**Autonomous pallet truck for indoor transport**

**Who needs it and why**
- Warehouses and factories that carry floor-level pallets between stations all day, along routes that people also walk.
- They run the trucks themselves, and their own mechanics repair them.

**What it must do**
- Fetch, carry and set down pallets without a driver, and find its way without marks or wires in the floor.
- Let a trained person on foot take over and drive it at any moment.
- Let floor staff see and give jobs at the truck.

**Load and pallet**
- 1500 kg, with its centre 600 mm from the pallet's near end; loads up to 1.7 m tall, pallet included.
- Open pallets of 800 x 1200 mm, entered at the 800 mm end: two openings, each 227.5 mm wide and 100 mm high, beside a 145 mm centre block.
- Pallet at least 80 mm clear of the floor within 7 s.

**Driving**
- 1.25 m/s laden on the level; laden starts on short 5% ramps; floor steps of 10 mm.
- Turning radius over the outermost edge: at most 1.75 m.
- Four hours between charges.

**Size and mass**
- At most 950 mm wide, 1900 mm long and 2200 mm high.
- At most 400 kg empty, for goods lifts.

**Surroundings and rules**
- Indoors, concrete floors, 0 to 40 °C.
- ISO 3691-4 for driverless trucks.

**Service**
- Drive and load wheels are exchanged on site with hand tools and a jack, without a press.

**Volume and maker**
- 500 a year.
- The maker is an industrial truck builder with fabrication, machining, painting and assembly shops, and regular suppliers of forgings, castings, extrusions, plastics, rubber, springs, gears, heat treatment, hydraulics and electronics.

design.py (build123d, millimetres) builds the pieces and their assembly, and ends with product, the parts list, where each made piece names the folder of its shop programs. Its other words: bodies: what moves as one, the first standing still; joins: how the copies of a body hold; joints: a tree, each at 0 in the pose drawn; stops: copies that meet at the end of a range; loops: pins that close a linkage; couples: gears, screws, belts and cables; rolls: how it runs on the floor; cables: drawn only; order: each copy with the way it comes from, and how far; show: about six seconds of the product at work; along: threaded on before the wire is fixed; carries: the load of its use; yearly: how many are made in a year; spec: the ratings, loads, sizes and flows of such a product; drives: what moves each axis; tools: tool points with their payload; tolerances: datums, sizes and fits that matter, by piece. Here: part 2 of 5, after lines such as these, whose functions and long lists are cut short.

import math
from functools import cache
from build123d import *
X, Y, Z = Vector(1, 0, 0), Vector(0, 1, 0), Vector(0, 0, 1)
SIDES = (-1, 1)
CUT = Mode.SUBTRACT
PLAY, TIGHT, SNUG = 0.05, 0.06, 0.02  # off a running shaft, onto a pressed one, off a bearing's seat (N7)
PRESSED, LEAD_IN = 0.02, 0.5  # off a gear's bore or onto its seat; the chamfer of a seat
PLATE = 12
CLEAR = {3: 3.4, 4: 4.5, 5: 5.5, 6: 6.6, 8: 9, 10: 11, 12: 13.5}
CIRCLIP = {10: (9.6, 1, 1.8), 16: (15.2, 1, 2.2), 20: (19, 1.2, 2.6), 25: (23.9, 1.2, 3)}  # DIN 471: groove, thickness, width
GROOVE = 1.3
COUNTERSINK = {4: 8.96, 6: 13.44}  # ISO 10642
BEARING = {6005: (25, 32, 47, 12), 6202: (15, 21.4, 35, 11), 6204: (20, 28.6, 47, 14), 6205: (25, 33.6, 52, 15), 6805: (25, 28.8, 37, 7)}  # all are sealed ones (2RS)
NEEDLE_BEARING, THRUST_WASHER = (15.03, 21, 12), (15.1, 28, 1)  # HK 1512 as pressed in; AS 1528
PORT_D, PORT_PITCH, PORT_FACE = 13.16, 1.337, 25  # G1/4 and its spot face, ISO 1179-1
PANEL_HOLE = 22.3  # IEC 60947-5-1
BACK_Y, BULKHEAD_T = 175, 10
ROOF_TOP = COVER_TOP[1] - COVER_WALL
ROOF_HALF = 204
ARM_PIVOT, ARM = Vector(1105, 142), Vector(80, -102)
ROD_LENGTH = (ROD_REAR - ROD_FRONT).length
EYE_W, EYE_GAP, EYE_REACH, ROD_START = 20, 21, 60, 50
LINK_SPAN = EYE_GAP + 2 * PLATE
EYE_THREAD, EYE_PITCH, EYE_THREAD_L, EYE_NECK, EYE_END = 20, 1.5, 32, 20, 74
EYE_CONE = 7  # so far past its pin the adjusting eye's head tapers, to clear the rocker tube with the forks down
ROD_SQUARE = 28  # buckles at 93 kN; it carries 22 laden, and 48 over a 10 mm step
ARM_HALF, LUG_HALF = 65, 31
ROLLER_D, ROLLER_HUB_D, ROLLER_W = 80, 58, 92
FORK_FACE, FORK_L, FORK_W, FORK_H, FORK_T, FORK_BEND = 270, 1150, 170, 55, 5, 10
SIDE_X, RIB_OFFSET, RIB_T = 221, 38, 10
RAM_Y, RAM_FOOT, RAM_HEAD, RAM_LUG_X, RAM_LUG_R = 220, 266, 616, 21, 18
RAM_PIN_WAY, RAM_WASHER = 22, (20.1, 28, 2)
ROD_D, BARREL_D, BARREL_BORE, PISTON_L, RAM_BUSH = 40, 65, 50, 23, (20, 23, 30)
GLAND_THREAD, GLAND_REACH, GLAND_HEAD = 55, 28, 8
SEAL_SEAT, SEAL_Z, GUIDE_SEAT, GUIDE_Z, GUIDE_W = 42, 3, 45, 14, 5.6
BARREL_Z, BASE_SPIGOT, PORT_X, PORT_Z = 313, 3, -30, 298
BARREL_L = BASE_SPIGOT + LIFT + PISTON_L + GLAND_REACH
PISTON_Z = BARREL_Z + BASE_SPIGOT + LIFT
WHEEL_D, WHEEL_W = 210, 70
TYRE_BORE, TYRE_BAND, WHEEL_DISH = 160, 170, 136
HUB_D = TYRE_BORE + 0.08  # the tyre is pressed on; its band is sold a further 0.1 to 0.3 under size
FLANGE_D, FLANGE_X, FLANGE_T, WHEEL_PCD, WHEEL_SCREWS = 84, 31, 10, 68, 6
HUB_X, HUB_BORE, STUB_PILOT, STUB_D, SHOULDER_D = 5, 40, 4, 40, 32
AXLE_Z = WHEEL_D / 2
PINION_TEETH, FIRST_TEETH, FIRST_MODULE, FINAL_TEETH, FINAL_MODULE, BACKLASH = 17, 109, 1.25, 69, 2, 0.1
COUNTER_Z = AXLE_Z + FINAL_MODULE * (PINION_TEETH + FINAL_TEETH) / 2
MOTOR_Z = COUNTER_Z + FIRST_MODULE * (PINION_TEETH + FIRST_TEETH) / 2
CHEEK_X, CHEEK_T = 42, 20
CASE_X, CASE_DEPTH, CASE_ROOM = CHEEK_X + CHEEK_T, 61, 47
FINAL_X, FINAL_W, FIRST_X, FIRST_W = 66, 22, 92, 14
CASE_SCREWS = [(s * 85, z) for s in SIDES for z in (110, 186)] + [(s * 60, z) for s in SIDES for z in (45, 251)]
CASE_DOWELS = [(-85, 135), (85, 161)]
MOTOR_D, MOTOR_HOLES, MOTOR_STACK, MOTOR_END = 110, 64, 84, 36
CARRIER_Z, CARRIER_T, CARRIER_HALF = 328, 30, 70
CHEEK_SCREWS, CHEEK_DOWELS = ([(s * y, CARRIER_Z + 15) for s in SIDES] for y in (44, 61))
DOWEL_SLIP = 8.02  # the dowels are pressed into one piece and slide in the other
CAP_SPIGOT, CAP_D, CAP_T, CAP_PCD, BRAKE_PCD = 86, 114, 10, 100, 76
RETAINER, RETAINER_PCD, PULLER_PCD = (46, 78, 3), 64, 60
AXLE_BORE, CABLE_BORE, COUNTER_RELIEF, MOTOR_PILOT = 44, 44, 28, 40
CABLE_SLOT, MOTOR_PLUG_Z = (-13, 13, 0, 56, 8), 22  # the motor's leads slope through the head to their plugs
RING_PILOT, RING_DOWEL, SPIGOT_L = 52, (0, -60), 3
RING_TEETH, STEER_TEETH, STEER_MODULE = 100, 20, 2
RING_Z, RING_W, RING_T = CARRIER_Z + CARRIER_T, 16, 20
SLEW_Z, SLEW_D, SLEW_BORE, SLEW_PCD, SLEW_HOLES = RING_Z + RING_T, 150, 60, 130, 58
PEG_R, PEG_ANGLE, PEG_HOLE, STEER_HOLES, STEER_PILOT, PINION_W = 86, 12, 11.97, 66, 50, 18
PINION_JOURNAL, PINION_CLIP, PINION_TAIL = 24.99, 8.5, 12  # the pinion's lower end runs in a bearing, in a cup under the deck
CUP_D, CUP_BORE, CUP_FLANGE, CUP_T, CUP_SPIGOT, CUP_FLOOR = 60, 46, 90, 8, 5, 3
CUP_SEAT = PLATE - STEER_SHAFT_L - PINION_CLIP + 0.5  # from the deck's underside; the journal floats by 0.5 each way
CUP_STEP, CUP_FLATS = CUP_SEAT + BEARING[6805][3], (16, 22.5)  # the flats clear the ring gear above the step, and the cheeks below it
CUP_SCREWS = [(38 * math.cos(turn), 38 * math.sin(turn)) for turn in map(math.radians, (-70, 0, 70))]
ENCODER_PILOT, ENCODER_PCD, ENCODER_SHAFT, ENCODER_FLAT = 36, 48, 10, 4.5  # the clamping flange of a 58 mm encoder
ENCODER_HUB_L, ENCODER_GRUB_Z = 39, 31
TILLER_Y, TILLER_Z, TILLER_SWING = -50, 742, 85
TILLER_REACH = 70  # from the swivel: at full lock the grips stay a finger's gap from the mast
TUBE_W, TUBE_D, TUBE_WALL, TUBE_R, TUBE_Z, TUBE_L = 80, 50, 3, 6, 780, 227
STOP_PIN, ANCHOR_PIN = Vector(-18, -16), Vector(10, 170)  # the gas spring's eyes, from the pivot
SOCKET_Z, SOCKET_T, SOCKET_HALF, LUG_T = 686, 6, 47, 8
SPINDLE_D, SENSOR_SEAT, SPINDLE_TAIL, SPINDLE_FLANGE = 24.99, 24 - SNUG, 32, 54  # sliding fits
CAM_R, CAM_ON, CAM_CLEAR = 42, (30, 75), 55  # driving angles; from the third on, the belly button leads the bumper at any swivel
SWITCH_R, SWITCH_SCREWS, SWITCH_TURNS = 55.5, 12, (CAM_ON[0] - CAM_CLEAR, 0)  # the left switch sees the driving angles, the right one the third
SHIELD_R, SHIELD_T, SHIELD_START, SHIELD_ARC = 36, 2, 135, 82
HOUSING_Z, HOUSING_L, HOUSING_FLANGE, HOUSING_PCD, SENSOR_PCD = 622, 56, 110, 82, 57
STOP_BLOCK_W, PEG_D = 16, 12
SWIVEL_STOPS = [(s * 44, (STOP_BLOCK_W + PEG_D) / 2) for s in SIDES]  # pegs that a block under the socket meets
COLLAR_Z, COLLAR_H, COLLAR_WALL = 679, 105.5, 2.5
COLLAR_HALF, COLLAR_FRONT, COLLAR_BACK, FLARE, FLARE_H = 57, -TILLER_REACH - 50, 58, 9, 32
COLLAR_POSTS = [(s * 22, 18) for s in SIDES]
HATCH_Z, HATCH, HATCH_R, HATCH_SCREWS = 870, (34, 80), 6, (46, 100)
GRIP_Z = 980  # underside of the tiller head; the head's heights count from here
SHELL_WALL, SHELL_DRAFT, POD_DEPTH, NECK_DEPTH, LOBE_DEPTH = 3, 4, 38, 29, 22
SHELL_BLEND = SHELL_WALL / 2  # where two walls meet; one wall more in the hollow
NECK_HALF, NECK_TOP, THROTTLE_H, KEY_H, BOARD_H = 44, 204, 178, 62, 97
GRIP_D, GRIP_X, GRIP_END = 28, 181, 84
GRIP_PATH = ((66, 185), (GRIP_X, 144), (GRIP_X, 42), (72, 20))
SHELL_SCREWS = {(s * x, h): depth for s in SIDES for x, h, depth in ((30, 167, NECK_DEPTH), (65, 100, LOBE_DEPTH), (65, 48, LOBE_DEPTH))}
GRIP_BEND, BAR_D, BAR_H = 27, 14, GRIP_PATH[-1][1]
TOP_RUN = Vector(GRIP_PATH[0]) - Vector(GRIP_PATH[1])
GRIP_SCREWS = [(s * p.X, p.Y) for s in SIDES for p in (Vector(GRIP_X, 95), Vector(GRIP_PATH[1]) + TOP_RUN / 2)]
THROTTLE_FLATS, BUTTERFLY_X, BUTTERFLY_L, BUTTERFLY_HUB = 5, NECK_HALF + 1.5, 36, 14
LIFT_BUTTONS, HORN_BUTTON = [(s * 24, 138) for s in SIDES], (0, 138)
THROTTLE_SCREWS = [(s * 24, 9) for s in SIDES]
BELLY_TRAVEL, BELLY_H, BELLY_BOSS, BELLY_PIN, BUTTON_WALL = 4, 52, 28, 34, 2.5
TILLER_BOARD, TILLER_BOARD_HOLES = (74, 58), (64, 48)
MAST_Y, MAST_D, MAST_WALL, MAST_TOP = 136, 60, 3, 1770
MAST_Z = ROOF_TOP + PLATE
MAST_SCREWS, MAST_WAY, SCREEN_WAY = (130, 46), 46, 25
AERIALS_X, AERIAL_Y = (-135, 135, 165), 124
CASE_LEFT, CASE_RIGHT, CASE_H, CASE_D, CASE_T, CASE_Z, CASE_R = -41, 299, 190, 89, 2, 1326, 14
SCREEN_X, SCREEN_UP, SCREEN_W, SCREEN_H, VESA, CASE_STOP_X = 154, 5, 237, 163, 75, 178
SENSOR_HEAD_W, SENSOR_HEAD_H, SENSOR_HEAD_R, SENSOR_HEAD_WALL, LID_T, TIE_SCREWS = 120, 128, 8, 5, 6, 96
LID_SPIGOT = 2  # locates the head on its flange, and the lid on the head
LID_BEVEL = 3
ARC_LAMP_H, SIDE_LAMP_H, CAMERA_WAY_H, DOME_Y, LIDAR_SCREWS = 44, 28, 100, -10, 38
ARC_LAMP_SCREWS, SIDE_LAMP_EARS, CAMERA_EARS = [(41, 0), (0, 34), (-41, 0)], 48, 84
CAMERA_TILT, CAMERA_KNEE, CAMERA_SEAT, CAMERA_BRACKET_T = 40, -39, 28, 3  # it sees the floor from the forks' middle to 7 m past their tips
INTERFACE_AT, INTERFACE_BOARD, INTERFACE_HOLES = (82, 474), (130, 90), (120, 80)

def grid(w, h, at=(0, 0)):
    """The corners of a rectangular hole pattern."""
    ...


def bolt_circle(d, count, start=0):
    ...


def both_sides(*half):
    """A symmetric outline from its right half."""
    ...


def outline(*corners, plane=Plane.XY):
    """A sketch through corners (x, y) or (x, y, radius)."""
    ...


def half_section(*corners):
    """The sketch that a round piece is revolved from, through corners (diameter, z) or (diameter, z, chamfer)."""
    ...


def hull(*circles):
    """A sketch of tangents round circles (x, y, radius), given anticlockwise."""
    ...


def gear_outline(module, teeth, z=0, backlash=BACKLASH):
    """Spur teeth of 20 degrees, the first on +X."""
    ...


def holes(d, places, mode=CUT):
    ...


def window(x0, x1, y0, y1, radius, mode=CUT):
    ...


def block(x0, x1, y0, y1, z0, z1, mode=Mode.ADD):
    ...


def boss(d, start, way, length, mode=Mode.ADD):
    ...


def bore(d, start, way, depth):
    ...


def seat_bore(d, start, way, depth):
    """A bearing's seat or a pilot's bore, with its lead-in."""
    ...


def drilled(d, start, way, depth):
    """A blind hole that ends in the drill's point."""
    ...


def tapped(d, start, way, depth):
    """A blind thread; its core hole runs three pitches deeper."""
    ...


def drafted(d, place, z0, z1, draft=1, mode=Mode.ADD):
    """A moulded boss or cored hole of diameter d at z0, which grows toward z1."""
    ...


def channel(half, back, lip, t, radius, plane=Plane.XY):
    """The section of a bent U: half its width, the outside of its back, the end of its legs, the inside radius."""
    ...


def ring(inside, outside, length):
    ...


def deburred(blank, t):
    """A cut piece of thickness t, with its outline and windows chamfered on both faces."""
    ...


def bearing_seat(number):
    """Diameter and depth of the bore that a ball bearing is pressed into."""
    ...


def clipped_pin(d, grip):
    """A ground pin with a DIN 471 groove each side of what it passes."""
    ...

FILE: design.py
PINS = {  # diameter, grip
    "Link pin": (20, LINK_SPAN),
    "Crank pin": (16, LINK_SPAN),
    "Lever pin": (16, 2 * LUG_HALF),
    "Ram pin": (20, 2 * (RAM_LUG_X + PLATE)),
    "Ram head pin": (20, 2 * (SIDE_X + PLATE + RAM_WASHER[2])),  # its circlips lie outside the fork head
    "Rocker shaft": (25, 2 * (SIDE_X + 2 * PLATE)),
    "Tiller pivot pin": (16, 2 * SOCKET_HALF),
    "Tiller stop pin": (10, 2 * SOCKET_HALF),
    "Tiller anchor pin": (10, TUBE_W),
}


@cache
def make_link_pin():
    with BuildPart() as pin:
        add(clipped_pin(*PINS["Link pin"]))
        end = pin.part.bounding_box().max.Z
        tapped(6, (0, 0, end), -Z, 7)  # grease nipple
        drilled(3, (0, 0, end), -Z, end + 2)
        bore(2.5, (0, 0, 0), X, 10)
    return pin.part


@cache
def make_crank_pin():
    return clipped_pin(*PINS["Crank pin"])


@cache
def make_lever_pin():
    return clipped_pin(*PINS["Lever pin"])


@cache
def make_ram_pin():
    return clipped_pin(*PINS["Ram pin"])


@cache
def make_ram_head_pin():
    return clipped_pin(*PINS["Ram head pin"])


@cache
def make_rocker_shaft():
    return clipped_pin(*PINS["Rocker shaft"])


@cache
def make_tiller_pivot_pin():
    return clipped_pin(*PINS["Tiller pivot pin"])


@cache
def make_tiller_stop_pin():
    return clipped_pin(*PINS["Tiller stop pin"])


@cache
def make_tiller_anchor_pin():
    return clipped_pin(*PINS["Tiller anchor pin"])


def pinned_axle(half, cross):
    """A ground axle that a roll pin holds."""
    with BuildPart() as axle:
        revolve(half_section((0, -half), (20 - PLAY, -half, 1), (20 - PLAY, half, 1), (0, half)), Axis.Z)
        bore(5, (0, -10, cross), Y, 20)
    return axle.part


PIVOT_CROSS, AXLE_CROSS = 48, 56


@cache
def make_arm_pivot():
    return pinned_axle(FORK_W / 2, PIVOT_CROSS)


@cache
def make_roller_axle():
    return pinned_axle(ARM_HALF, AXLE_CROSS)


@cache
def make_push_rod():
    with BuildPart() as rod:
        with BuildSketch():
            Rectangle(ROD_SQUARE, ROD_SQUARE)
        extrude(amount=round(ROD_LENGTH - EYE_REACH - ROD_START))
        bore(EYE_THREAD, (0, 0, 0), Z, EYE_THREAD_L)
        drilled(EYE_THREAD - EYE_PITCH, (0, 0, 0), Z, EYE_THREAD_L + 3 * EYE_PITCH)
    return rod.part


@cache
def make_adjusting_eye():
    with BuildPart() as eye:
        revolve(half_section((0, -15), (30, -15, 8), (30, EYE_CONE), (21, 14), (17.7, 14), (17.7, EYE_NECK), (EYE_THREAD, EYE_NECK), (EYE_THREAD, EYE_END, 1.5), (0, EYE_END)), Axis.Z)
        for s in SIDES:
            block(s * EYE_W / 2, s * 20, -20, 20, -20, 20, CUT)
        bore(18, (-EYE_W / 2, 0, 0), X, EYE_W)
    return eye.part


@cache
def make_rod_eye():
    with BuildPart() as eye:
        with BuildSketch() as flank:  # its neck is relieved over the arm's pivot
            add(outline((0, 13), (-EYE_REACH, 13), (-EYE_REACH, -13), (-48, -13, 10), (-38, -8, 10), (0, -8)))
            Circle(14.5)
            fillet([v for v in flank.vertices() if abs(math.hypot(v.X, v.Y) - 14.5) < 0.01 and v.X < 0], 6)
            holes(18, [(0, 0)])
        extrude(amount=EYE_W)
    return eye.part


@cache
def roller_arm_casting():
    """X runs from the pivot to the axle and Y up the lever."""
    length = ARM.length
    with BuildPart() as arm:
        extrude(hull((0, 0, 18), (length, 0, 18)), ARM_HALF, both=True)
        block(-20, length + 20, -20, 20, -ROLLER_W / 2 - 2.5, ROLLER_W / 2 + 2.5, CUT)
        Cylinder(18, 2 * ARM_HALF)
        extrude(hull((0, 0, 9), (72, 0, 7)), ARM_HALF, both=True)
        extrude(hull((0, 0, 18), (56, 0, 6), (0, length / 4, 14.5)), LUG_HALF, both=True)
        with BuildSketch(Plane.XZ):
            window(-30, 24, -EYE_GAP / 2 - 0.5, EYE_GAP / 2 + 0.5, 4, Mode.ADD)
        extrude(amount=60, both=True, mode=CUT)
    return arm.part


@cache
def make_roller_arm():
    with BuildPart() as arm:
        add(roller_arm_casting())
        with BuildSketch():
            holes(20, [(0, 0), (ARM.length, 0)], Mode.ADD)
            holes(16, [(0, ARM.length / 4)], Mode.ADD)
        extrude(amount=ARM_HALF, both=True, mode=CUT)
        bore(5, (0, -18, PIVOT_CROSS), Y, 36)
        bore(5, (ARM.length, -18, AXLE_CROSS), Y, 36)
    return arm.part


@cache
def make_roller_hub():
    end, (seat, width) = ROLLER_W / 2, bearing_seat(6204)
    with BuildPart() as hub:
        revolve(half_section((seat, -end, 0.5), (ROLLER_HUB_D, -end), (ROLLER_HUB_D, end), (seat, end, 0.5), (seat, end - width), (40, end - width), (40, width - end), (seat, width - end)), Axis.Z)
    return hub.part


def tread(hub, outside, width, bevel):
    with BuildPart() as tyre:
        revolve(half_section((hub, -width / 2), (outside, -width / 2, bevel), (outside, width / 2, bevel), (hub, width / 2)), Axis.Z)
    return tyre.part


@cache
def make_roller_tyre():
    return tread(ROLLER_HUB_D, ROLLER_D, ROLLER_W, 2)


# Ram


@cache
def make_ram_base():
    top, port = BARREL_Z - RAM_FOOT, PORT_Z - RAM_FOOT
    spigot, shoulder, floor = BARREL_BORE - 0.3, RAM_LUG_R + 2, top + BASE_SPIGOT
    with BuildPart() as base:
        revolve(half_section((0, -20), (40, -20, 3), (40, shoulder), (BARREL_D, shoulder, 1), (BARREL_D, top, 1.5), (spigot, top), (spigot, floor, 0.5), (8, floor), (8, port - 5), (0, port - 5)), Axis.Z)
        bore(RAM_BUSH[1], (-20, 0, 0), X, 40)
        bore(PORT_FACE, (PORT_X, 0, port), -X, 5)  # the fitting's ring seals on it
        for d, depth in ((PORT_D, 14), (11.8, 18), (6, -PORT_X)):
            bore(d, (PORT_X, 0, port), X, depth)
    return base.part


@cache
def make_ram_barrel():
    top, relief = BARREL_L, GLAND_THREAD + 0.5
    with BuildPart() as barrel:
        inside = [(GLAND_THREAD, top, 0.3), (GLAND_THREAD, top - 16), (relief, top - 16), (relief, top - 20), (BARREL_BORE + 2, top - 20), (BARREL_BORE, top - 22.5), (BARREL_BORE, 0, 0.5)]
        revolve(half_section((BARREL_D, 0, 1.5), (BARREL_D, top, 0.5), *inside), Axis.Z)
        bore(2, (0, -BARREL_D / 2, top - 18), Y, 10)  # vents the rod side
    return barrel.part


@cache
def make_ram_gland():
    """Its pilot centres it in the honed bore and stops the piston; its iron bore guides the rod, and the wiper sits on top."""
    pilot, relief, end = BARREL_BORE - PLAY, GLAND_THREAD - 2.4, -GLAND_REACH
    with BuildPart() as gland:
        outside = [(pilot, end, 0.5), (pilot, -16), (GLAND_THREAD, -16, 1), (GLAND_THREAD, -4), (relief, -4), (relief, 0), (BARREL_D, 0), (BARREL_D, GLAND_HEAD, 1)]
        inside = [(48, GLAND_HEAD, 0.5), (48, GLAND_HEAD - 5), (ROD_D, GLAND_HEAD - 5), (ROD_D, -15), (ROD_D + 2, -16), (ROD_D + 2, end)]
        revolve(half_section(*outside, *inside), Axis.Z)
        bore(2, (0, 0, -18), -Y, BARREL_BORE / 2)  # to the barrel's vent
        for s in SIDES:  # for a pin spanner
            drilled(4, (0, s * BARREL_D / 2, GLAND_HEAD / 2), -Y * s, 4)
    return gland.part


@cache
def make_ram_piston():
    """Piston and rod in one; only its seal and its guide ring touch the bore."""
    piston, rod, pin = BARREL_BORE - 0.5, ROD_D - PLAY, RAM_HEAD - PISTON_Z
    groove = lambda d, z, width: [(piston, z), (d, z), (d, z + width), (piston, z + width)]
    with BuildPart() as part:
        revolve(half_section((0, 0), (piston, 0, 1), *groove(SEAL_SEAT, SEAL_Z, 7), *groove(GUIDE_SEAT, GUIDE_Z, GUIDE_W + 0.2), (piston, PISTON_L),
                             (rod, PISTON_L), (rod, pin + 19, 2), (0, pin + 19)), Axis.Z)
        bore(RAM_BUSH[1], (-20, 0, pin), X, 40)
    return part.part


# Drive unit


def dowel_hole(start, way):
    bore(8, start, way, 12.5)
    drilled(7.8, start, way, 13)


@cache
def make_carrier_head():
    with BuildPart() as head:
        with BuildSketch():
            RectangleRounded(2 * CHEEK_X, 2 * CARRIER_HALF, 3)
            holes(CABLE_BORE, [(0, 0)])
            window(*CABLE_SLOT)
            holes(10, grid(SLEW_HOLES, SLEW_HOLES))
        extrude(amount=CARRIER_T)
        seat_bore(RING_PILOT, (0, 0, CARRIER_T), -Z, SPIGOT_L + 0.5)
        dowel_hole((*RING_DOWEL, CARRIER_T), -Z)
        for s in SIDES:
            for y, z in CHEEK_SCREWS:
                tapped(12, (s * CHEEK_X, y, z - CARRIER_Z), -X * s, 18)
            for y, z in CHEEK_DOWELS:
                dowel_hole((s * CHEEK_X, y, z - CARRIER_Z), -X * s)
    return head.part


def case_outline():
    """Round both gear stages, with lugs for the screws and dowels; a long one each side takes two screws and a dowel."""
    with BuildSketch() as sketch:
        add(hull((0, AXLE_Z, 79), (0, COUNTER_Z, 79), (0, MOTOR_Z, 29), (0, COUNTER_Z, 79)))
        holes(16, CASE_SCREWS[4:], Mode.ADD)
        with Locations(*[(s * 85, 148) for s in SIDES]):
            SlotCenterToCenter(76, 16, rotation=90)
        offset(amount=11)
        offset(amount=-11)
    return sketch.sketch


def case_room():
    return hull((0, AXLE_Z, 73), (0, COUNTER_Z, 73), (0, MOTOR_Z, 23), (0, COUNTER_Z, 73))


def cheek_features():
    """The holes that fix a cheek to the head."""
    for place in CHEEK_SCREWS:
        bore(CLEAR[12], (*place, 0), Z, CHEEK_T)
    for place in CHEEK_DOWELS:
        bore(DOWEL_SLIP, (*place, 0), Z, CHEEK_T)


@cache
def gear_cheek_blank():
    with BuildPart() as cheek:
        extrude(outline(*both_sides((62, 26, 20), (94, 80, 30), (94, 215, 30), (CARRIER_HALF, 275, 30), (CARRIER_HALF, RING_Z - 1, 4))), CHEEK_T, dir=Z)
        cheek_features()
        bore(AXLE_BORE, (0, AXLE_Z, 0), Z, CHEEK_T)
        seat_bore(BEARING[6205][2], (0, AXLE_Z, CHEEK_T), -Z, BEARING[6205][3])  # H7: the outer ring slides in
        for x, y in bolt_circle(RETAINER_PCD, 6):
            tapped(4, (x, AXLE_Z + y, CHEEK_T), -Z, 9)
        seat_bore(NEEDLE_SEAT[0], (0, COUNTER_Z, CHEEK_T), -Z, NEEDLE_SEAT[1])
        bore(MOTOR_PILOT, (0, MOTOR_Z, 0), Z, CHEEK_T)
        for place in grid(MOTOR_HOLES, MOTOR_HOLES, (0, MOTOR_Z)):
            bore(CLEAR[6], (*place, 0), Z, CHEEK_T)
            bore(11, (*place, CHEEK_T), -Z, 10)
        for place in CASE_SCREWS:
            bore(6, (*place, 0), Z, CHEEK_T)
        for place in CASE_DOWELS:
            bore(8, (*place, 0), Z, CHEEK_T)
    return cheek.part


@cache
def make_gear_cheek():
    return deburred(gear_cheek_blank(), CHEEK_T)


@cache
def idle_cheek_blank():
    with BuildPart() as cheek:
        extrude(outline(*both_sides((56, 45, 50), (76, 215, 60), (76, 300, 60), (CARRIER_HALF, RING_Z - 1, 4))), CHEEK_T, dir=Z)
        cheek_features()
        bore(MOTOR_D + 4, (0, MOTOR_Z, 0), Z, CHEEK_T)
        seat_bore(CAP_SPIGOT, (0, AXLE_Z, CHEEK_T), -Z, CHEEK_T)
        for x, y in bolt_circle(CAP_PCD, 4, 45):
            bore(6, (x, AXLE_Z + y, 0), Z, CHEEK_T)
    return cheek.part


@cache
def make_idle_cheek():
    return deburred(idle_cheek_blank(), CHEEK_T)


@cache
def gear_case_blank():
    """Packed with grease and closed with liquid sealant; the bearings are sealed ones."""
    with BuildPart() as case:
        extrude(case_outline(), CASE_DEPTH, dir=Z)
        extrude(case_room(), CASE_ROOM, dir=Z, mode=CUT)
        seat_bore(BEARING[6202][2], (0, COUNTER_Z, CASE_ROOM), Z, 10.3)
        bore(COUNTER_RELIEF, (0, COUNTER_Z, CASE_ROOM), Z, 11)
        for place in CASE_SCREWS:
            bore(CLEAR[6], (*place, 0), Z, CASE_DEPTH)
        for place in CASE_DOWELS:
            bore(DOWEL_SLIP, (*place, 0), Z, 13)
            bore(7.8, (*place, 0), Z, 14)
    return case.part


@cache
def make_gear_case():
    return deburred(gear_case_blank(), CASE_DEPTH)


@cache
def make_bearing_cap():
    """The idle side's bearing floats in it."""
    (seat, width), spigot = BEARING[6205][2:], CAP_SPIGOT - SNUG
    with BuildPart() as cap:
        revolve(half_section((seat, -width - 2, LEAD_IN), (spigot, -width - 2, 1), (spigot, 0), (CAP_D, 0), (CAP_D, CAP_T, 1), (0, CAP_T), (0, 6), (AXLE_BORE, 6), (AXLE_BORE, 1), (seat, 1)), Axis.Z)
        with BuildSketch():
            holes(CLEAR[6], bolt_circle(CAP_PCD, 4, 45), Mode.ADD)
            holes(6, bolt_circle(CAP_PCD, 2), Mode.ADD)  # two of its screws jack it out here
        extrude(amount=CAP_T, mode=CUT)
    return cap.part


@cache
def make_bearing_retainer():
    """Holds the gear side's wheel bearing, which locates the wheel."""
    with BuildPart() as retainer:
        add(ring(*RETAINER))
        with Locations(*[(*place, RETAINER[2]) for place in bolt_circle(RETAINER_PCD, 6)]):
            CounterSinkHole(CLEAR[4] / 2, COUNTERSINK[4] / 2, RETAINER[2], 90)
    return retainer.part


def keyway(d, width, depth, z0, z1):
    """A DIN 6885 keyway in a hub, toward +X."""
    block(0, d / 2 + depth, -width / 2, width / 2, z0, z1, CUT)


def keyseat(d, width, depth, z0, z1):
    """A DIN 6885 keyseat in a shaft, toward +X."""
    with BuildSketch(Plane.YZ.offset(d / 2 - depth)) as slot:
        with Locations((0, (z0 + z1) / 2)):
            SlotOverall(z1 - z0, width, rotation=90)
    extrude(slot.sketch, d, dir=X, mode=CUT)


# Both gear wheels are pressed on cold, with 20 and 8 kN, while their shaft stands on the press's bed, so that no bearing takes the force.
# The fits alone hold 240 and 64 N m, against the brake's 208 and 51; the keys carry it if a fit is at its loosest.
AXLE_KEYWAY, FIRST_KEYWAY, PINION_KEYWAY = (25 - PRESSED, 8, 3.3), (17, 5, 2.3), (14, 5, 2.3)  # bore, width, depth
AXLE_KEYSEAT = (25, 8, 4, FINAL_X - 4, FINAL_X + FINAL_W + 10)
FIRST_SEAT = FIRST_KEYWAY[0] + PRESSED
JOURNAL, AXLE_D = 15.012, 25.012  # m5
NEEDLE_JOURNAL, NEEDLE_SEAT = 14.99, (NEEDLE_BEARING[1] - SNUG, 13)  # h6; N7 and depth
WHEEL_BEARING_X = CASE_X - BEARING[6205][3]
AXLE_CLIP_X = FINAL_X + FINAL_W + 0.2  # end play for the parts between the shoulder and the circlip
COUNTER_KEYSEAT = (17, 5, 3, FIRST_X - 2.5, FIRST_X + FIRST_W + 2.5)


@cache
def make_wheel_hub():
    rim, dish = WHEEL_W / 2, WHEEL_DISH
    with BuildPart() as hub:
        revolve(half_section((HUB_BORE, HUB_X, LEAD_IN), (dish, HUB_X, 3), (dish, -rim, 1), (HUB_D, -rim, 1), (HUB_D, rim, 1), (FLANGE_D, rim, LEAD_IN), (FLANGE_D, FLANGE_X), (HUB_BORE, FLANGE_X, LEAD_IN)), Axis.Z)
        for place in bolt_circle(WHEEL_PCD, WHEEL_SCREWS):
            bore(CLEAR[8], (*place, HUB_X), Z, FLANGE_X - HUB_X)
    return hub.part


@cache
def make_drive_tyre():
    return tread(TYRE_BAND, WHEEL_D, WHEEL_W, 4)


def axle_end(clip):
    """The corners of a stub axle's section, from its bearing's shoulder past a circlip's groove."""
    d, groove, neck = AXLE_D, CIRCLIP[25][0], WHEEL_BEARING_X - 2
    return [(STUB_D, neck, 1), (SHOULDER_D, neck), (SHOULDER_D, WHEEL_BEARING_X), (d, WHEEL_BEARING_X), (d, clip), (groove, clip), (groove, clip + GROOVE), (d, clip + GROOVE), (d, clip + 4, 1), (0, clip + 4)]


@cache
def make_wheel_shaft():
    pilot, back = FLANGE_D - PLAY, FLANGE_X + FLANGE_T
    with BuildPart() as shaft:
        revolve(half_section((0, FLANGE_X), (pilot, FLANGE_X, 1), (pilot, back, LEAD_IN), (STUB_D, back, 1), *axle_end(AXLE_CLIP_X)), Axis.Z)
        keyseat(*AXLE_KEYSEAT)
        for place in bolt_circle(WHEEL_PCD, WHEEL_SCREWS):
            bore(8, (*place, FLANGE_X), Z, FLANGE_T)
    return shaft.part


@cache
def make_idle_stub():
    pilot, tip, back = HUB_BORE - PLAY, -HUB_X - STUB_PILOT, FLANGE_T - HUB_X
    with BuildPart() as stub:
        revolve(half_section((0, tip), (pilot, tip, LEAD_IN), (pilot, -HUB_X), (FLANGE_D, -HUB_X, LEAD_IN), (FLANGE_D, back, LEAD_IN), (STUB_D, back, 3), *axle_end(CASE_X)), Axis.Z)
        for place in bolt_circle(WHEEL_PCD, WHEEL_SCREWS):
            bore(CLEAR[8], (*place, -HUB_X), Z, FLANGE_T)
    return stub.part


@cache
def make_gear_spacer():
    return ring(25.2, 32, FINAL_X - CASE_X)


def keyed_gear(module, teeth, width, key):
    with BuildPart() as gear:
        extrude(gear_outline(module, teeth), width, dir=Z)
        revolve(half_section((0, 0), (key[0] + 1, 0), (key[0], 0.5), (key[0], width - 0.5), (key[0] + 1, width), (0, width)), Axis.Z, mode=CUT)
        keyway(*key, 0, width)
    return gear.part


@cache
def make_final_gear():
    with BuildPart() as gear:
        add(keyed_gear(FINAL_MODULE, FINAL_TEETH, FINAL_W, AXLE_KEYWAY))
        for place in bolt_circle(PULLER_PCD, 2, 90):  # for a puller
            bore(10, (*place, 0), Z, FINAL_W)
    return gear.part


@cache
def make_first_gear():
    return keyed_gear(FIRST_MODULE, FIRST_TEETH, FIRST_W, FIRST_KEYWAY)


@cache
def make_countershaft():
    """With the gear case off it slides out of its needle bearing by hand, and lays the motor's screws open."""
    start, collar, seat_end = CASE_X - NEEDLE_BEARING[2], CASE_X + THRUST_WASHER[2], FIRST_X + FIRST_W
    with BuildPart() as shaft:
        revolve(half_section((0, start), (NEEDLE_JOURNAL, start, 1), (NEEDLE_JOURNAL, collar), (26, collar), (26, FIRST_X), (FIRST_SEAT, FIRST_X),
                             (FIRST_SEAT, seat_end, 0.3), (JOURNAL, seat_end), (JOURNAL, seat_end + 13, 0.5), (0, seat_end + 13)), Axis.Z)
        extrude(gear_outline(FINAL_MODULE, PINION_TEETH, FINAL_X - 1), FINAL_W + 2, dir=Z)
        keyseat(*COUNTER_KEYSEAT)
    return shaft.part


@cache
def make_ring_gear():
    upper, lower, top = SLEW_BORE - PLAY, RING_PILOT - PLAY, RING_T + SPIGOT_L
    with BuildPart() as gear:
        extrude(gear_outline(STEER_MODULE, RING_TEETH), RING_W, dir=Z)
        bore(CABLE_BORE, (0, 0, 0), Z, RING_W)
        revolve(half_section((CABLE_BORE, -SPIGOT_L, 1), (lower, -SPIGOT_L, 0.5), (lower, RING_W), (102, RING_W), (102, RING_T), (upper, RING_T), (upper, top, 0.5), (CABLE_BORE, top, 1)), Axis.Z)
        with BuildSketch():
            holes(CLEAR[10], grid(SLEW_HOLES, SLEW_HOLES), Mode.ADD)
            holes(PEG_HOLE, [(0, -PEG_R)], Mode.ADD)
            holes(DOWEL_SLIP, [RING_DOWEL], Mode.ADD)
        extrude(amount=top, mode=CUT)
    return gear.part


@cache
def make_steering_pinion():
    d, groove, clip = PINION_JOURNAL, CIRCLIP[25][0], -PINION_CLIP
    with BuildPart() as pinion:
        extrude(gear_outline(STEER_MODULE, STEER_TEETH), PINION_W, dir=Z)
        boss(30, (0, 0, PINION_W), Z, 14)
        revolve(half_section((0, -PINION_TAIL), (d, -PINION_TAIL, 1), (d, clip - GROOVE), (groove, clip - GROOVE), (groove, clip), (d, clip), (d, -0.5), (28, -0.5), (28, 0), (0, 0)), Axis.Z)
        seat_bore(PINION_KEYWAY[0], (0, 0, 32), -Z, 32 + PINION_TAIL)
        keyway(*PINION_KEYWAY, -PINION_TAIL, 32)
        bore(5, (0, 15, 25), -Y, 10)
    return pinion.part


@cache
def pinion_cup_blank():
    seat, spigot, foot = bearing_seat(6805)[0], STEER_PILOT - SNUG, CUP_SEAT - CUP_FLOOR
    with BuildPart() as cup:
        outside = [(CUP_D, foot, 1), (CUP_D, -CUP_T), (CUP_FLANGE, -CUP_T, LEAD_IN), (CUP_FLANGE, 0), (spigot, 0), (spigot, CUP_SPIGOT, LEAD_IN)]
        inside = [(CUP_BORE, CUP_SPIGOT, LEAD_IN), (CUP_BORE, CUP_STEP), (seat, CUP_STEP, LEAD_IN), (seat, CUP_SEAT), (34, CUP_SEAT), (34, foot)]
        revolve(half_section(*outside, *inside), Axis.Z)
    return cup.part


@cache
def make_pinion_cup():
    """It shares the deck's bore with the steering gearbox, and takes three quarters of the mesh's side load off that gearbox's shaft."""
    half = CUP_FLANGE / 2
    with BuildPart() as cup:
        add(pinion_cup_blank())
        for flat, foot in zip(CUP_FLATS, (CUP_STEP, CUP_SEAT - CUP_FLOOR)):
            block(-half, -flat, -half, half, foot, CUP_SPIGOT, CUT)
        for place in CUP_SCREWS:
            bore(CLEAR[6], (*place, 0), -Z, CUP_T)
    return cup.part


@cache
def make_encoder_pinion():
    with BuildPart() as pinion:
        extrude(gear_outline(STEER_MODULE, STEER_TEETH), PINION_W, dir=Z)
        boss(25, (0, 0, 0), Z, ENCODER_HUB_L)
        seat_bore(ENCODER_SHAFT, (0, 0, ENCODER_HUB_L), -Z, ENCODER_HUB_L)
        for way in (X, Y):
            bore(5, (0, 0, ENCODER_GRUB_Z), way, 13)
    return pinion.part


# Tiller


@cache
def make_spindle_housing():
    seat, width = bearing_seat(6005)
    top, flange = HOUSING_L, ROOF_TOP - HOUSING_Z
    with BuildPart() as housing:
        revolve(half_section((seat, 0, 0.5), (66, 0, 1), (66, flange), (HOUSING_FLANGE, flange), (HOUSING_FLANGE, top, 0.5), (seat, top, 0.5), (seat, top - width), (40, top - width), (40, width), (seat, width)), Axis.Z)
        with Locations(*[(*place, top) for place in bolt_circle(HOUSING_PCD, 4, 45)]):
            CounterSinkHole(CLEAR[6] / 2, COUNTERSINK[6] / 2, top - flange, 90)
        for place in SWIVEL_STOPS:
            bore(PEG_D + 0.5, (*place, flange), Z, top - flange)
        for place in bolt_circle(SENSOR_PCD, 2):
            tapped(4, (*place, 0), Z, 10)
    return housing.part


@cache
def make_tiller_spindle():
    d, groove, shoulder, top = SPINDLE_D, CIRCLIP[25][0], SOCKET_Z - HOUSING_Z, SOCKET_Z + SOCKET_T - HOUSING_Z
    with BuildPart() as spindle:
        revolve(half_section((14, -SPINDLE_TAIL, 1), (SENSOR_SEAT, -SPINDLE_TAIL, 0.5), (SENSOR_SEAT, -4), (d, -3), (d, -0.1 - GROOVE), (groove, -0.1 - GROOVE), (groove, -0.1), (d, -0.1), (d, HOUSING_L),
                             (31, HOUSING_L), (31, HOUSING_L + 1), (SPINDLE_FLANGE, HOUSING_L + 1, 0.5), (SPINDLE_FLANGE, shoulder), (24.8, shoulder), (24.8, top, 0.5), (14, top, 1)), Axis.Z)
    return spindle.part


@cache
def make_tiller_socket():
    pivot, front, back = Vector(-TILLER_REACH, TILLER_Z - SOCKET_Z), -TILLER_REACH - 34, 28
    with BuildPart() as socket:
        extrude(channel(SOCKET_HALF, 0, 76, SOCKET_T, 8, Plane.XZ.offset(-front)), back - front, dir=Y)
        with BuildSketch(Plane.YZ):
            add(outline((front, 0), (back, 0), (back, 66, 6), (pivot.X + 20, 76, 20), (front, 76, 22)))
            holes(16, [pivot])
            holes(10, [pivot + STOP_PIN])
        extrude(amount=SOCKET_HALF, both=True, mode=Mode.INTERSECT)
        for side, turn in zip(SIDES, SWITCH_TURNS):
            for s in SIDES:
                screw = pivot + Vector(SWITCH_R + s * SWITCH_SCREWS / 2, 0).rotate(Axis.Z, turn)
                bore(CLEAR[4], (side * SOCKET_HALF, screw.X, screw.Y), -X * side, SOCKET_T)
        bore(25, (0, 0, 0), Z, SOCKET_T)
        for place in COLLAR_POSTS:
            bore(4, (*place, 0), Z, SOCKET_T)
    return socket.part


@cache
def make_socket_stop_block():
    with BuildPart() as stop:
        with BuildSketch():
            window(-STOP_BLOCK_W / 2, STOP_BLOCK_W / 2, -HOUSING_FLANGE / 2, -SPINDLE_FLANGE / 2 - 1, 2, Mode.ADD)
        extrude(amount=-SOCKET_T)
    return stop.part


@cache
def make_tiller_lug():
    """The stop pin meets the ends of its curved slot; its cam faces the switches while the arm is held for driving"""
    top, half = TUBE_Z - TILLER_Z, TUBE_D / 2 - TUBE_R
    with BuildPart() as lug:
        with BuildSketch():
            Circle(CAM_R)
            add(outline((0, 0), *(bolt_circle(160, 1, SWITCH_TURNS[0] - turn)[0] for turn in CAM_ON[::-1])), mode=Mode.INTERSECT)
            Circle(SHIELD_R)
            add(outline(*both_sides((half, 0), (half, top))))
            slot_start = math.degrees(math.atan2(STOP_PIN.Y, STOP_PIN.X)) - 0.5
            SlotArc(Edge.make_circle(STOP_PIN.length, start_angle=slot_start - TILLER_SWING + 1, end_angle=slot_start), 10.4, mode=CUT)
            holes(18, [(0, 0)])
        extrude(amount=LUG_T)
    return lug.part


@cache
def make_tiller_shield():
    with BuildPart() as shield:
        with BuildSketch():
            Circle(SHIELD_R + SHIELD_T)
            Circle(SHIELD_R, mode=CUT)
            add(outline((0, 0), *(bolt_circle(160, 1, SHIELD_START + turn)[0] for turn in (0, SHIELD_ARC))), mode=Mode.INTERSECT)
        extrude(amount=TUBE_W / 2, both=True)
    return shield.part


@cache
def make_tiller_arm():
    with BuildPart() as arm:
        with BuildSketch():
            RectangleRounded(TUBE_W, TUBE_D, TUBE_R)
            RectangleRounded(TUBE_W - 2 * TUBE_WALL, TUBE_D - 2 * TUBE_WALL, TUBE_R - TUBE_WALL, mode=CUT)
        extrude(amount=TUBE_L)
        bore(10, (-TUBE_W / 2, ANCHOR_PIN.X, TILLER_Z + ANCHOR_PIN.Y - TUBE_Z), X, TUBE_W)
        with BuildSketch(Plane.YZ):  # notches for the handlebar
            with Locations((0, GRIP_Z + BAR_H - BAR_D / 2 - TUBE_Z + 20)):
                SlotOverall(40, BAR_D + 0.4, rotation=90)
        extrude(amount=TUBE_W, both=True, mode=CUT)
        with BuildSketch(Plane.XZ):  # hatch for feeding the cables
            with Locations((0, HATCH_Z - TUBE_Z)):
                RectangleRounded(*HATCH, HATCH_R)
            holes(3, grid(*HATCH_SCREWS, (0, HATCH_Z - TUBE_Z)), Mode.ADD)
        extrude(amount=-TUBE_D, mode=CUT)
    return arm.part


def handlebar_line():
    """From the top of the right grip round to the top of the left."""
    end = Vector(GRIP_PATH[1]) + TOP_RUN * 0.7
    with BuildLine() as line:
        FilletPolyline(*both_sides((end.X, end.Y), *GRIP_PATH[1:]), radius=GRIP_BEND)
    return line.wire()

@cache
def make_handlebar():
    """The steel core of both grips"""
    line = handlebar_line()
    with BuildPart() as bar:
        with BuildSketch(Plane(line @ 0, Z.cross(line % 0), line % 0)):
            Circle(BAR_D / 2)
        sweep(path=line)
        for place in GRIP_SCREWS:
            bore(4, (*place, -BAR_D), Z, 2 * BAR_D)
    return bar.part


@cache
def make_access_plate():
    with BuildPart() as plate:
        with BuildSketch():
            RectangleRounded(HATCH_SCREWS[0] + 14, HATCH_SCREWS[1] + 14, 6)
            holes(CLEAR[3], grid(*HATCH_SCREWS))
        extrude(amount=2)
    return plate.part


@cache
def make_lower_eye_spacer():
    return ring(10.4, 14, TUBE_W / 2 - LUG_T - 5.5)


@cache
def make_upper_eye_spacer():
    return ring(10.4, 14, TUBE_W / 2 - TUBE_WALL - 5.5)


def cushion(sketch, depth, radius, inset, draft):
    """A drafted body on the parting plane with a rounded top; inset by the wall it is the hollow inside."""
    with BuildPart() as body:
        with BuildSketch():
            add(sketch)
            if inset:
                offset(amount=-inset)
        extrude(amount=depth - inset, taper=draft)
        fillet(body.edges().group_by(Axis.Z)[-1], radius - inset)
    return body.part


def collar_section(z, out):
    """The collar's plan at a height: its flanks lean 1.5 degrees and its front 3.5."""
    side, front = (out - z * math.tan(math.radians(lean)) for lean in (1.5, 3.5))
    return outline(*both_sides((COLLAR_HALF + side, COLLAR_FRONT - front, 22 + side), (COLLAR_HALF + side, COLLAR_BACK + side, 50 + side)), plane=Plane.XY.offset(z))


@cache
def collar_body(inset):
    """A round-shouldered cap on a flared skirt."""
    with BuildPart() as body:
        loft([collar_section(0, FLARE - inset), collar_section(FLARE_H, -inset), collar_section(COLLAR_H - inset, -inset)], ruled=True)
        fillet(body.edges().group_by(Axis.Z)[-1], 17 - inset)
    return body.part


@cache
def make_tiller_collar():
    with BuildPart() as collar:
        add(collar_body(0))
        add(collar_body(COLLAR_WALL), mode=CUT)
        extrude(collar_slot(), 100, dir=-Y, mode=CUT)
        for place in COLLAR_POSTS:
            bore(CLEAR[4] + 0.5, (*place, COLLAR_H), -Z, COLLAR_WALL)
    return collar.part


def collar_slot():
    """The arm swings down through it."""
    return outline(*both_sides((41.5, 34, 2), (45.6, COLLAR_H + 5)), plane=Plane.XZ.offset(22))


@cache
def grip_body(inset):
    """One loop grip: a round bar along top and side, which tapers along the bottom."""
    radius = GRIP_D / 2 - inset
    with BuildLine() as line:
        FilletPolyline(*GRIP_PATH, radius=GRIP_BEND)
    *loop, lower = line.wire().order_edges()
    with BuildPart() as grip:
        with BuildSketch(Plane(loop[0] @ 0, Z, loop[0] % 0)):
            Circle(radius)
            split(bisect_by=Plane.YZ)
        sweep(path=Wire(loop))
        start, end, out = lower @ 0, lower @ 1, Z.cross(lower % 0)
        revolve(Face(Wire.make_polygon([start, end, end + out * (radius - 4), start + out * radius])), Axis(start, end - start), 180)
        split(bisect_by=Plane((GRIP_END + inset, THROTTLE_H, 0), z_dir=(1, -0.06, -0.04)))
    return grip.part


@cache
def head_body(inset):
    """Half the tiller head: pod, neck, side lobes and both grips, blended into each other."""
    neck = cushion(outline(*both_sides((NECK_HALF, 110, 10), (NECK_HALF, NECK_TOP, 10))), NECK_DEPTH, 7, inset, SHELL_DRAFT)
    lobes = cushion(outline(*both_sides((94, 5, 16), (84, 62, 80), (82, 127, 14))), LOBE_DEPTH, 7, inset, SHELL_DRAFT)
    with BuildPart() as body:
        add(cushion(outline(*both_sides((50, 0, 13), (54, 50, 60), (50, 160, 14))), POD_DEPTH, 9, inset, SHELL_DRAFT))
        for form in (neck, lobes, grip_body(inset), grip_body(inset).mirror(Plane.YZ)):
            add(form)
            fillet([edge for edge in body.edges(Select.NEW) if edge.center().Z > 0.1], SHELL_BLEND + inset)
    return body.part


def shell_wells(rear):
    """The screw wells that the cavity forms: diameter, place, height of the floor."""
    return [(8.5, place, BAR_D / 2 + SHELL_WALL) for place in GRIP_SCREWS] + [(7.5, place, SHELL_WALL) for place in SHELL_SCREWS if rear]


@cache
def shell_outside(rear):
    with BuildPart() as outside:
        add(head_body(0))
        for d, place, floor in shell_wells(rear):
            drafted(d, place, floor, POD_DEPTH + 1, mode=CUT)
    return outside.part


@cache
def shell_inside(rear):
    """What the core forms: the hollow, less the bosses, and every opening."""
    with BuildPart() as inside:
        add(head_body(SHELL_WALL))
        for d, place, floor in shell_wells(rear):
            drafted(d + 4.5, place, floor - SHELL_WALL, POD_DEPTH, mode=CUT)
            boss(5 if place in GRIP_SCREWS else 4, (*place, floor - SHELL_WALL), Z, SHELL_WALL)
        if rear:
            posts = [(place, 22, POD_DEPTH, 2.3) for place in grid(*TILLER_BOARD_HOLES, (0, BOARD_H))] + [((x, THROTTLE_H + h), 12, NECK_DEPTH, 2.8) for x, h in THROTTLE_SCREWS]
        else:
            posts = [(place, 0, depth, 2.8) for place, depth in SHELL_SCREWS.items()]
        for place, foot, depth, pilot in posts:
            drafted(pilot + 4.4, place, foot, POD_DEPTH, 0.6, CUT)
            drafted(pilot, place, foot, depth - SHELL_WALL - 0.3, -0.5)
        extrude(outline(*both_sides((TUBE_W / 2 + 1, 0), (TUBE_W / 2 + 0.3, TUBE_D / 2 + 0.3, 5)), plane=Plane.XZ.offset(1)), 14, dir=Y)
        boss(9, (-NECK_HALF - 2, THROTTLE_H, 0), X, 2 * NECK_HALF + 4)
        for s in SIDES:  # wide, so that a loaded grip doesn't bind the throttle shaft
            boss(13, (s * (GRIP_END - 4), THROTTLE_H, 0), X * s, 10)
        boss(21, (0, NECK_TOP - 8, 0), Y, 9)
        for d, place in [(12.2, p) for p in (*LIFT_BUTTONS, HORN_BUTTON)] if rear else [(19.2, (0, KEY_H))]:
            boss(d, (*place, POD_DEPTH - 5), Z, 6)
    return inside.part


def head_shell(rear):
    with BuildPart() as shell:
        add(shell_outside(rear))
        add(shell_inside(rear), mode=CUT)
    return shell.part


@cache
def make_tiller_front_shell():
    return head_shell(False)


@cache
def make_tiller_rear_shell():
    return head_shell(True)


@cache
def butterfly_body(inset):
    return cushion(hull((-27, 0, 9), (0, 0, 21), (27, 0, 9), (0, 0, 21)), BUTTERFLY_L, 5, inset, 1.5)


@cache
def make_butterfly():
    with BuildPart() as butterfly:
        add(butterfly_body(0))
        add(butterfly_body(BUTTON_WALL), mode=CUT)
        drafted(12.5, (0, 0), BUTTERFLY_L - BUTTERFLY_HUB, BUTTERFLY_L - 2)
        with BuildSketch(Plane.XY.offset(BUTTERFLY_L - BUTTERFLY_HUB)):  # slides onto the throttle shaft's two flats
            Circle(4.2)
            Rectangle(10, THROTTLE_FLATS + 0.4, mode=Mode.INTERSECT)
        extrude(amount=BUTTERFLY_HUB, taper=0.55, mode=CUT)
    return butterfly.part


@cache
def belly_body(inset):
    return cushion(outline(*both_sides((NECK_HALF, -34, 18), (NECK_HALF, 34, 18))), BELLY_H, 15, inset, 2)


@cache
def belly_moulding():
    with BuildPart() as button:
        add(belly_body(0))
        add(belly_body(BUTTON_WALL), mode=CUT)
        drafted(14, (0, 0), BELLY_BOSS, BELLY_H - 2, 0.6)
        drafted(10.5, (0, 0), BELLY_BOSS, BELLY_H - BUTTON_WALL, -0.55, CUT)
    return button.part


@cache
def make_belly_button():
    with BuildPart() as button:
        add(belly_moulding())
        bore(4.3, (0, 40, BELLY_PIN), -Y, 50)  # for the roll pin and its punch
    return button.part


# Mast, screen case and sensor head


@cache
def mast_foot_blank():
    with BuildPart() as foot:
        with BuildSketch():
            RectangleRounded(2 * ROOF_HALF, 2 * (BACK_Y - MAST_Y), 6)
            holes(MAST_WAY, [(0, 0)])
            holes(CLEAR[10], grid(*MAST_SCREWS))
            holes(12, [(x, AERIAL_Y - MAST_Y) for x in AERIALS_X])
        extrude(amount=PLATE)
    return foot.part


@cache
def make_mast_foot():
    return deburred(mast_foot_blank(), PLATE)


@cache
def make_mast():
    with BuildPart() as mast:
        add(ring(MAST_D - 2 * MAST_WALL, MAST_D, MAST_TOP - MAST_Z))
        bore(SCREEN_WAY, (MAST_D / 2, 0, CASE_Z - MAST_Z), -X, 12)  # leads to the screen
    return mast.part


def head_spigot_outline(z=0):
    half, radius = SENSOR_HEAD_W / 2 - SENSOR_HEAD_WALL - 0.2, SENSOR_HEAD_R - SENSOR_HEAD_WALL + 1
    return outline(*both_sides((half, -half, radius), (half, half, radius)), plane=Plane.XY.offset(z))


def head_spigot(z, way):
    """Enters the sensor head's tube"""
    with BuildPart() as spigot:
        extrude(head_spigot_outline(z), LID_SPIGOT, dir=way)
        chamfer(spigot.edges().group_by(Axis((0, 0, 0), way))[-1], LEAD_IN)
    return spigot.part


@cache
def make_mast_flange():
    with BuildPart() as flange:
        with BuildSketch():
            RectangleRounded(SENSOR_HEAD_W, SENSOR_HEAD_W, SENSOR_HEAD_R)
        extrude(amount=LID_T)
        add(head_spigot(LID_T, Z))
        with BuildSketch():
            Circle(MAST_WAY / 2)
            holes(CLEAR[6], grid(TIE_SCREWS, TIE_SCREWS), Mode.ADD)
        extrude(amount=LID_T + LID_SPIGOT, mode=CUT)
    return flange.part


def screen_case_outline():
    half = CASE_H / 2
    return outline((CASE_LEFT, -half, 4), (CASE_RIGHT, -half, CASE_R), (CASE_RIGHT, half, CASE_R), (CASE_LEFT, half, 4))


@cache
def screen_case_front_blank():
    with BuildPart() as front:
        with BuildSketch():
            add(screen_case_outline())
            with Locations((SCREEN_X, SCREEN_UP)):
                RectangleRounded(SCREEN_W - 10, SCREEN_H - 10, 2, mode=CUT)
        extrude(amount=CASE_T)
    return front.part


@cache
def make_screen_case_front():
    return deburred(screen_case_front_blank(), CASE_T)


@cache
def screen_case_rim_blank():
    """The upper half of the case's rim; turned over, the lower."""
    top, t = CASE_H / 2, CASE_T
    with BuildPart() as rim:
        section = outline((CASE_LEFT, 0), (CASE_LEFT + t, 0), (CASE_LEFT + t, top - t, 4 - t), (CASE_RIGHT - t, top - t, CASE_R - t), (CASE_RIGHT - t, 0),
                          (CASE_RIGHT, 0), (CASE_RIGHT, top, CASE_R), (CASE_LEFT, top, 4), plane=Plane.XZ)
        extrude(section, CASE_D / 2 - t, both=True)
        bore(MAST_D + 0.3, (0, 0, top), -Z, t)
        bore(PANEL_HOLE, (CASE_STOP_X, 0, top), -Z, t)
    return rim.part


@cache
def make_screen_case_rim():
    return deburred(screen_case_rim_blank(), CASE_T)


@cache
def make_screen_bracket():  # VESA 75
    with BuildPart() as bracket:
        with BuildSketch():
            Rectangle(130, CASE_H - 2 * CASE_T)
            holes(CLEAR[4], grid(VESA, VESA, (0, SCREEN_UP)))
            holes(40, [(0, SCREEN_UP)])
            for s in SIDES:  # round the stop button and the sounder
                window(CASE_STOP_X - SCREEN_X - 26, CASE_STOP_X - SCREEN_X + 26, s * 60, s * CASE_H, 5)
        extrude(amount=3)
    return bracket.part


@cache
def screen_case_lid_blank():
    with BuildPart() as lid:
        with BuildSketch():
            add(screen_case_outline())
            holes(CLEAR[4], grid(VESA, VESA, (SCREEN_X, SCREEN_UP)))
        extrude(amount=CASE_T)
    return lid.part


@cache
def make_screen_case_lid():
    return deburred(screen_case_lid_blank(), CASE_T)


BRACKET_FOOT = [(s * CAMERA_EARS / 2, CAMERA_KNEE - 16) for s in SIDES]
HEAD_FITTINGS = [  # wall, height of the lead's hole, screws from there
    (-Y, ARC_LAMP_H, ARC_LAMP_SCREWS),
    (Y, CAMERA_WAY_H, BRACKET_FOOT),
    *[(X * s, SIDE_LAMP_H, bolt_circle(SIDE_LAMP_EARS, 2)) for s in SIDES],
]
CAMERA_LEG = Pos(0, CAMERA_KNEE, 0) * Rot(CAMERA_TILT, 0, 0) * Pos(0, CAMERA_SEAT, CAMERA_BRACKET_T)


@cache
def make_sensor_head():
    with BuildPart() as head:
        with BuildSketch():
            RectangleRounded(SENSOR_HEAD_W, SENSOR_HEAD_W, SENSOR_HEAD_R)
            RectangleRounded(SENSOR_HEAD_W - 2 * SENSOR_HEAD_WALL, SENSOR_HEAD_W - 2 * SENSOR_HEAD_WALL, SENSOR_HEAD_R - SENSOR_HEAD_WALL, mode=CUT)
        extrude(amount=SENSOR_HEAD_H)
        for wall, height, screws in HEAD_FITTINGS:
            middle = wall * SENSOR_HEAD_W / 2 + Z * height
            bore(12, middle, -wall, SENSOR_HEAD_WALL)
            for x, up in screws:
                bore(4, middle + Z.cross(wall) * x + Z * up, -wall, SENSOR_HEAD_WALL)
    return head.part


@cache
def sensor_head_lid_blank():
    with BuildPart() as lid:
        with BuildSketch():
            RectangleRounded(SENSOR_HEAD_W, SENSOR_HEAD_W, SENSOR_HEAD_R)
        extrude(amount=LID_T)
        add(head_spigot(0, -Z))
        with BuildSketch(Plane.XY.offset(-LID_SPIGOT)):
            holes(6, grid(TIE_SCREWS, TIE_SCREWS), Mode.ADD)
            holes(16, [(0, DOME_Y)], Mode.ADD)
            holes(CLEAR[4], [(s * LIDAR_SCREWS / 2, DOME_Y) for s in SIDES], Mode.ADD)
        extrude(amount=LID_T + LID_SPIGOT, mode=CUT)
    return lid.part


@cache
def make_sensor_head_lid():
    with BuildPart() as lid:
        add(sensor_head_lid_blank())
        chamfer(lid.faces().sort_by(Axis.Z)[-1].outer_wire().edges(), LID_BEVEL)
    return lid.part


@cache
def make_camera_bracket():
    """Tilts the pallet camera down. Its foot lies on z = 0 and Y is up"""
    t, way = CAMERA_BRACKET_T, Vector(0, 1).rotate(Axis.Z, -CAMERA_TILT)
    foot, back = CAMERA_KNEE - 24, Vector(0, CAMERA_KNEE) + way * (CAMERA_SEAT + 18)
    front = back + Vector(way.Y, -way.X) * t
    inner_knee = CAMERA_KNEE - t * math.tan(math.radians(CAMERA_TILT / 2))
    with BuildPart() as bracket:
        extrude(outline((0, foot), (t, foot), (t, inner_knee, t), (front.X, front.Y), (back.X, back.Y), (0, CAMERA_KNEE, 2 * t), plane=Plane.ZY), CAMERA_EARS / 2 + 8, both=True)
        for place in BRACKET_FOOT:
            bore(CLEAR[4], (*place, 0), Z, t)
        with BuildSketch(Plane(CAMERA_LEG)):
            Circle(7)
            holes(4, bolt_circle(CAMERA_EARS, 2), Mode.ADD)
        extrude(amount=-t, mode=CUT)
    return bracket.part


# Circuit boards


def bare_board(size, pattern):
    with BuildPart() as board:
        with BuildSketch():
            Rectangle(*size)
            holes(3.2, grid(*pattern))
        extrude(amount=1.6)
    return board.part


@cache
def make_interface_board():
    return bare_board(INTERFACE_BOARD, INTERFACE_HOLES)


@cache
def make_tiller_board():
    return bare_board(TILLER_BOARD, TILLER_BOARD_HOLES)


# Standard parts


def hexagon(flats, z=0):
    with BuildSketch(Plane.XY.offset(z)) as sketch:
        RegularPolygon(flats / 2, 6, major_radius=False)
    return sketch.sketch


@cache
def cap_screw(d, length):
    head, key = {3: (5.5, 2.5), 4: (7, 3), 5: (8.5, 4), 6: (10, 5), 8: (13, 6), 10: (16, 8), 12: (18, 10)}[d]
    with BuildPart() as screw:
        revolve(half_section((0, -length), (d, -length, 0.4), (d, 0), (head, 0), (head, d, d / 10), (0, d)), Axis.Z)
        extrude(hexagon(key, d), d / 2, dir=-Z, mode=CUT)
    return screw.part


@cache
def button_screw(d, length):
    head, high, key = {3: (5.7, 1.65, 2), 4: (7.6, 2.2, 2.5), 5: (9.5, 2.75, 3), 6: (10.5, 3.3, 4)}[d]
    with BuildPart() as screw:
        revolve(half_section((0, -length), (d, -length, 0.4), (d, 0), (head, 0), (head, 0.3 * high), (d, high), (0, high)), Axis.Z)
        extrude(hexagon(key, high), 0.6 * high, dir=-Z, mode=CUT)
    return screw.part


@cache
def countersunk_screw(d, length):
    head, key = COUNTERSINK[d], {4: 2.5, 6: 4}[d]
    with BuildPart() as screw:
        revolve(half_section((0, -length), (d, -length, 0.4), (d, (d - head) / 2), (head, 0), (0, 0)), Axis.Z)
        extrude(hexagon(key), 0.6 * key, dir=-Z, mode=CUT)
    return screw.part


@cache
def tapping_screw(d, length):
    head, high = {2.9: (5.5, 2.4), 3.5: (6.6, 2.9)}[d]
    with BuildPart() as screw:
        revolve(half_section((0, -length), (0.2 * d, -length), (d, 0.8 * d - length), (d, 0), (head, 0), (head, high, 1), (0, high)), Axis.Z)
    return screw.part


@cache
def plain_pin(d, z0, z1):
    with BuildPart() as pin:
        revolve(half_section((0, z0), (d, z0, d / 10), (d, z1, d / 10), (0, z1)), Axis.Z)
    return pin.part


@cache
def nut(d, flats, height):
    with BuildPart() as part:
        extrude(hexagon(flats), height)
        bore(d, (0, 0, 0), Z, height)
    return part.part


@cache
def make_battery_nut():
    with BuildPart() as part:
        add(nut(6, 10, 5.2))
        revolve(half_section((6, 5.2), (9.4, 5.2), (8, 7), (6, 7)), Axis.Z)
    return part.part


@cache
def hex_post(d, length, stud):
    with BuildPart() as post:
        extrude(hexagon(d + 3), length)
        boss(d, (0, 0, 0), -Z, stud)
        bore(d, (0, 0, length), -Z, 8)
    return post.part


@cache
def sleeve(inside, outside, length):
    return ring(inside, outside, length)


@cache
def circlip(d):
    groove, thickness, width = CIRCLIP[d]
    with BuildPart() as clip:
        with BuildSketch():
            Circle(groove / 2 + 0.85 * width)
            Circle(groove / 2, mode=CUT)
            Rectangle(d, 2, align=(Align.MAX, Align.CENTER), mode=CUT)
        extrude(amount=thickness)
    return clip.part


@cache
def make_butterfly_clip():
    with BuildPart() as clip:
        add(ring(6, 12, 0.7))
        block(-2.6, 2.6, 0, 7, 0, 1, CUT)
    return clip.part
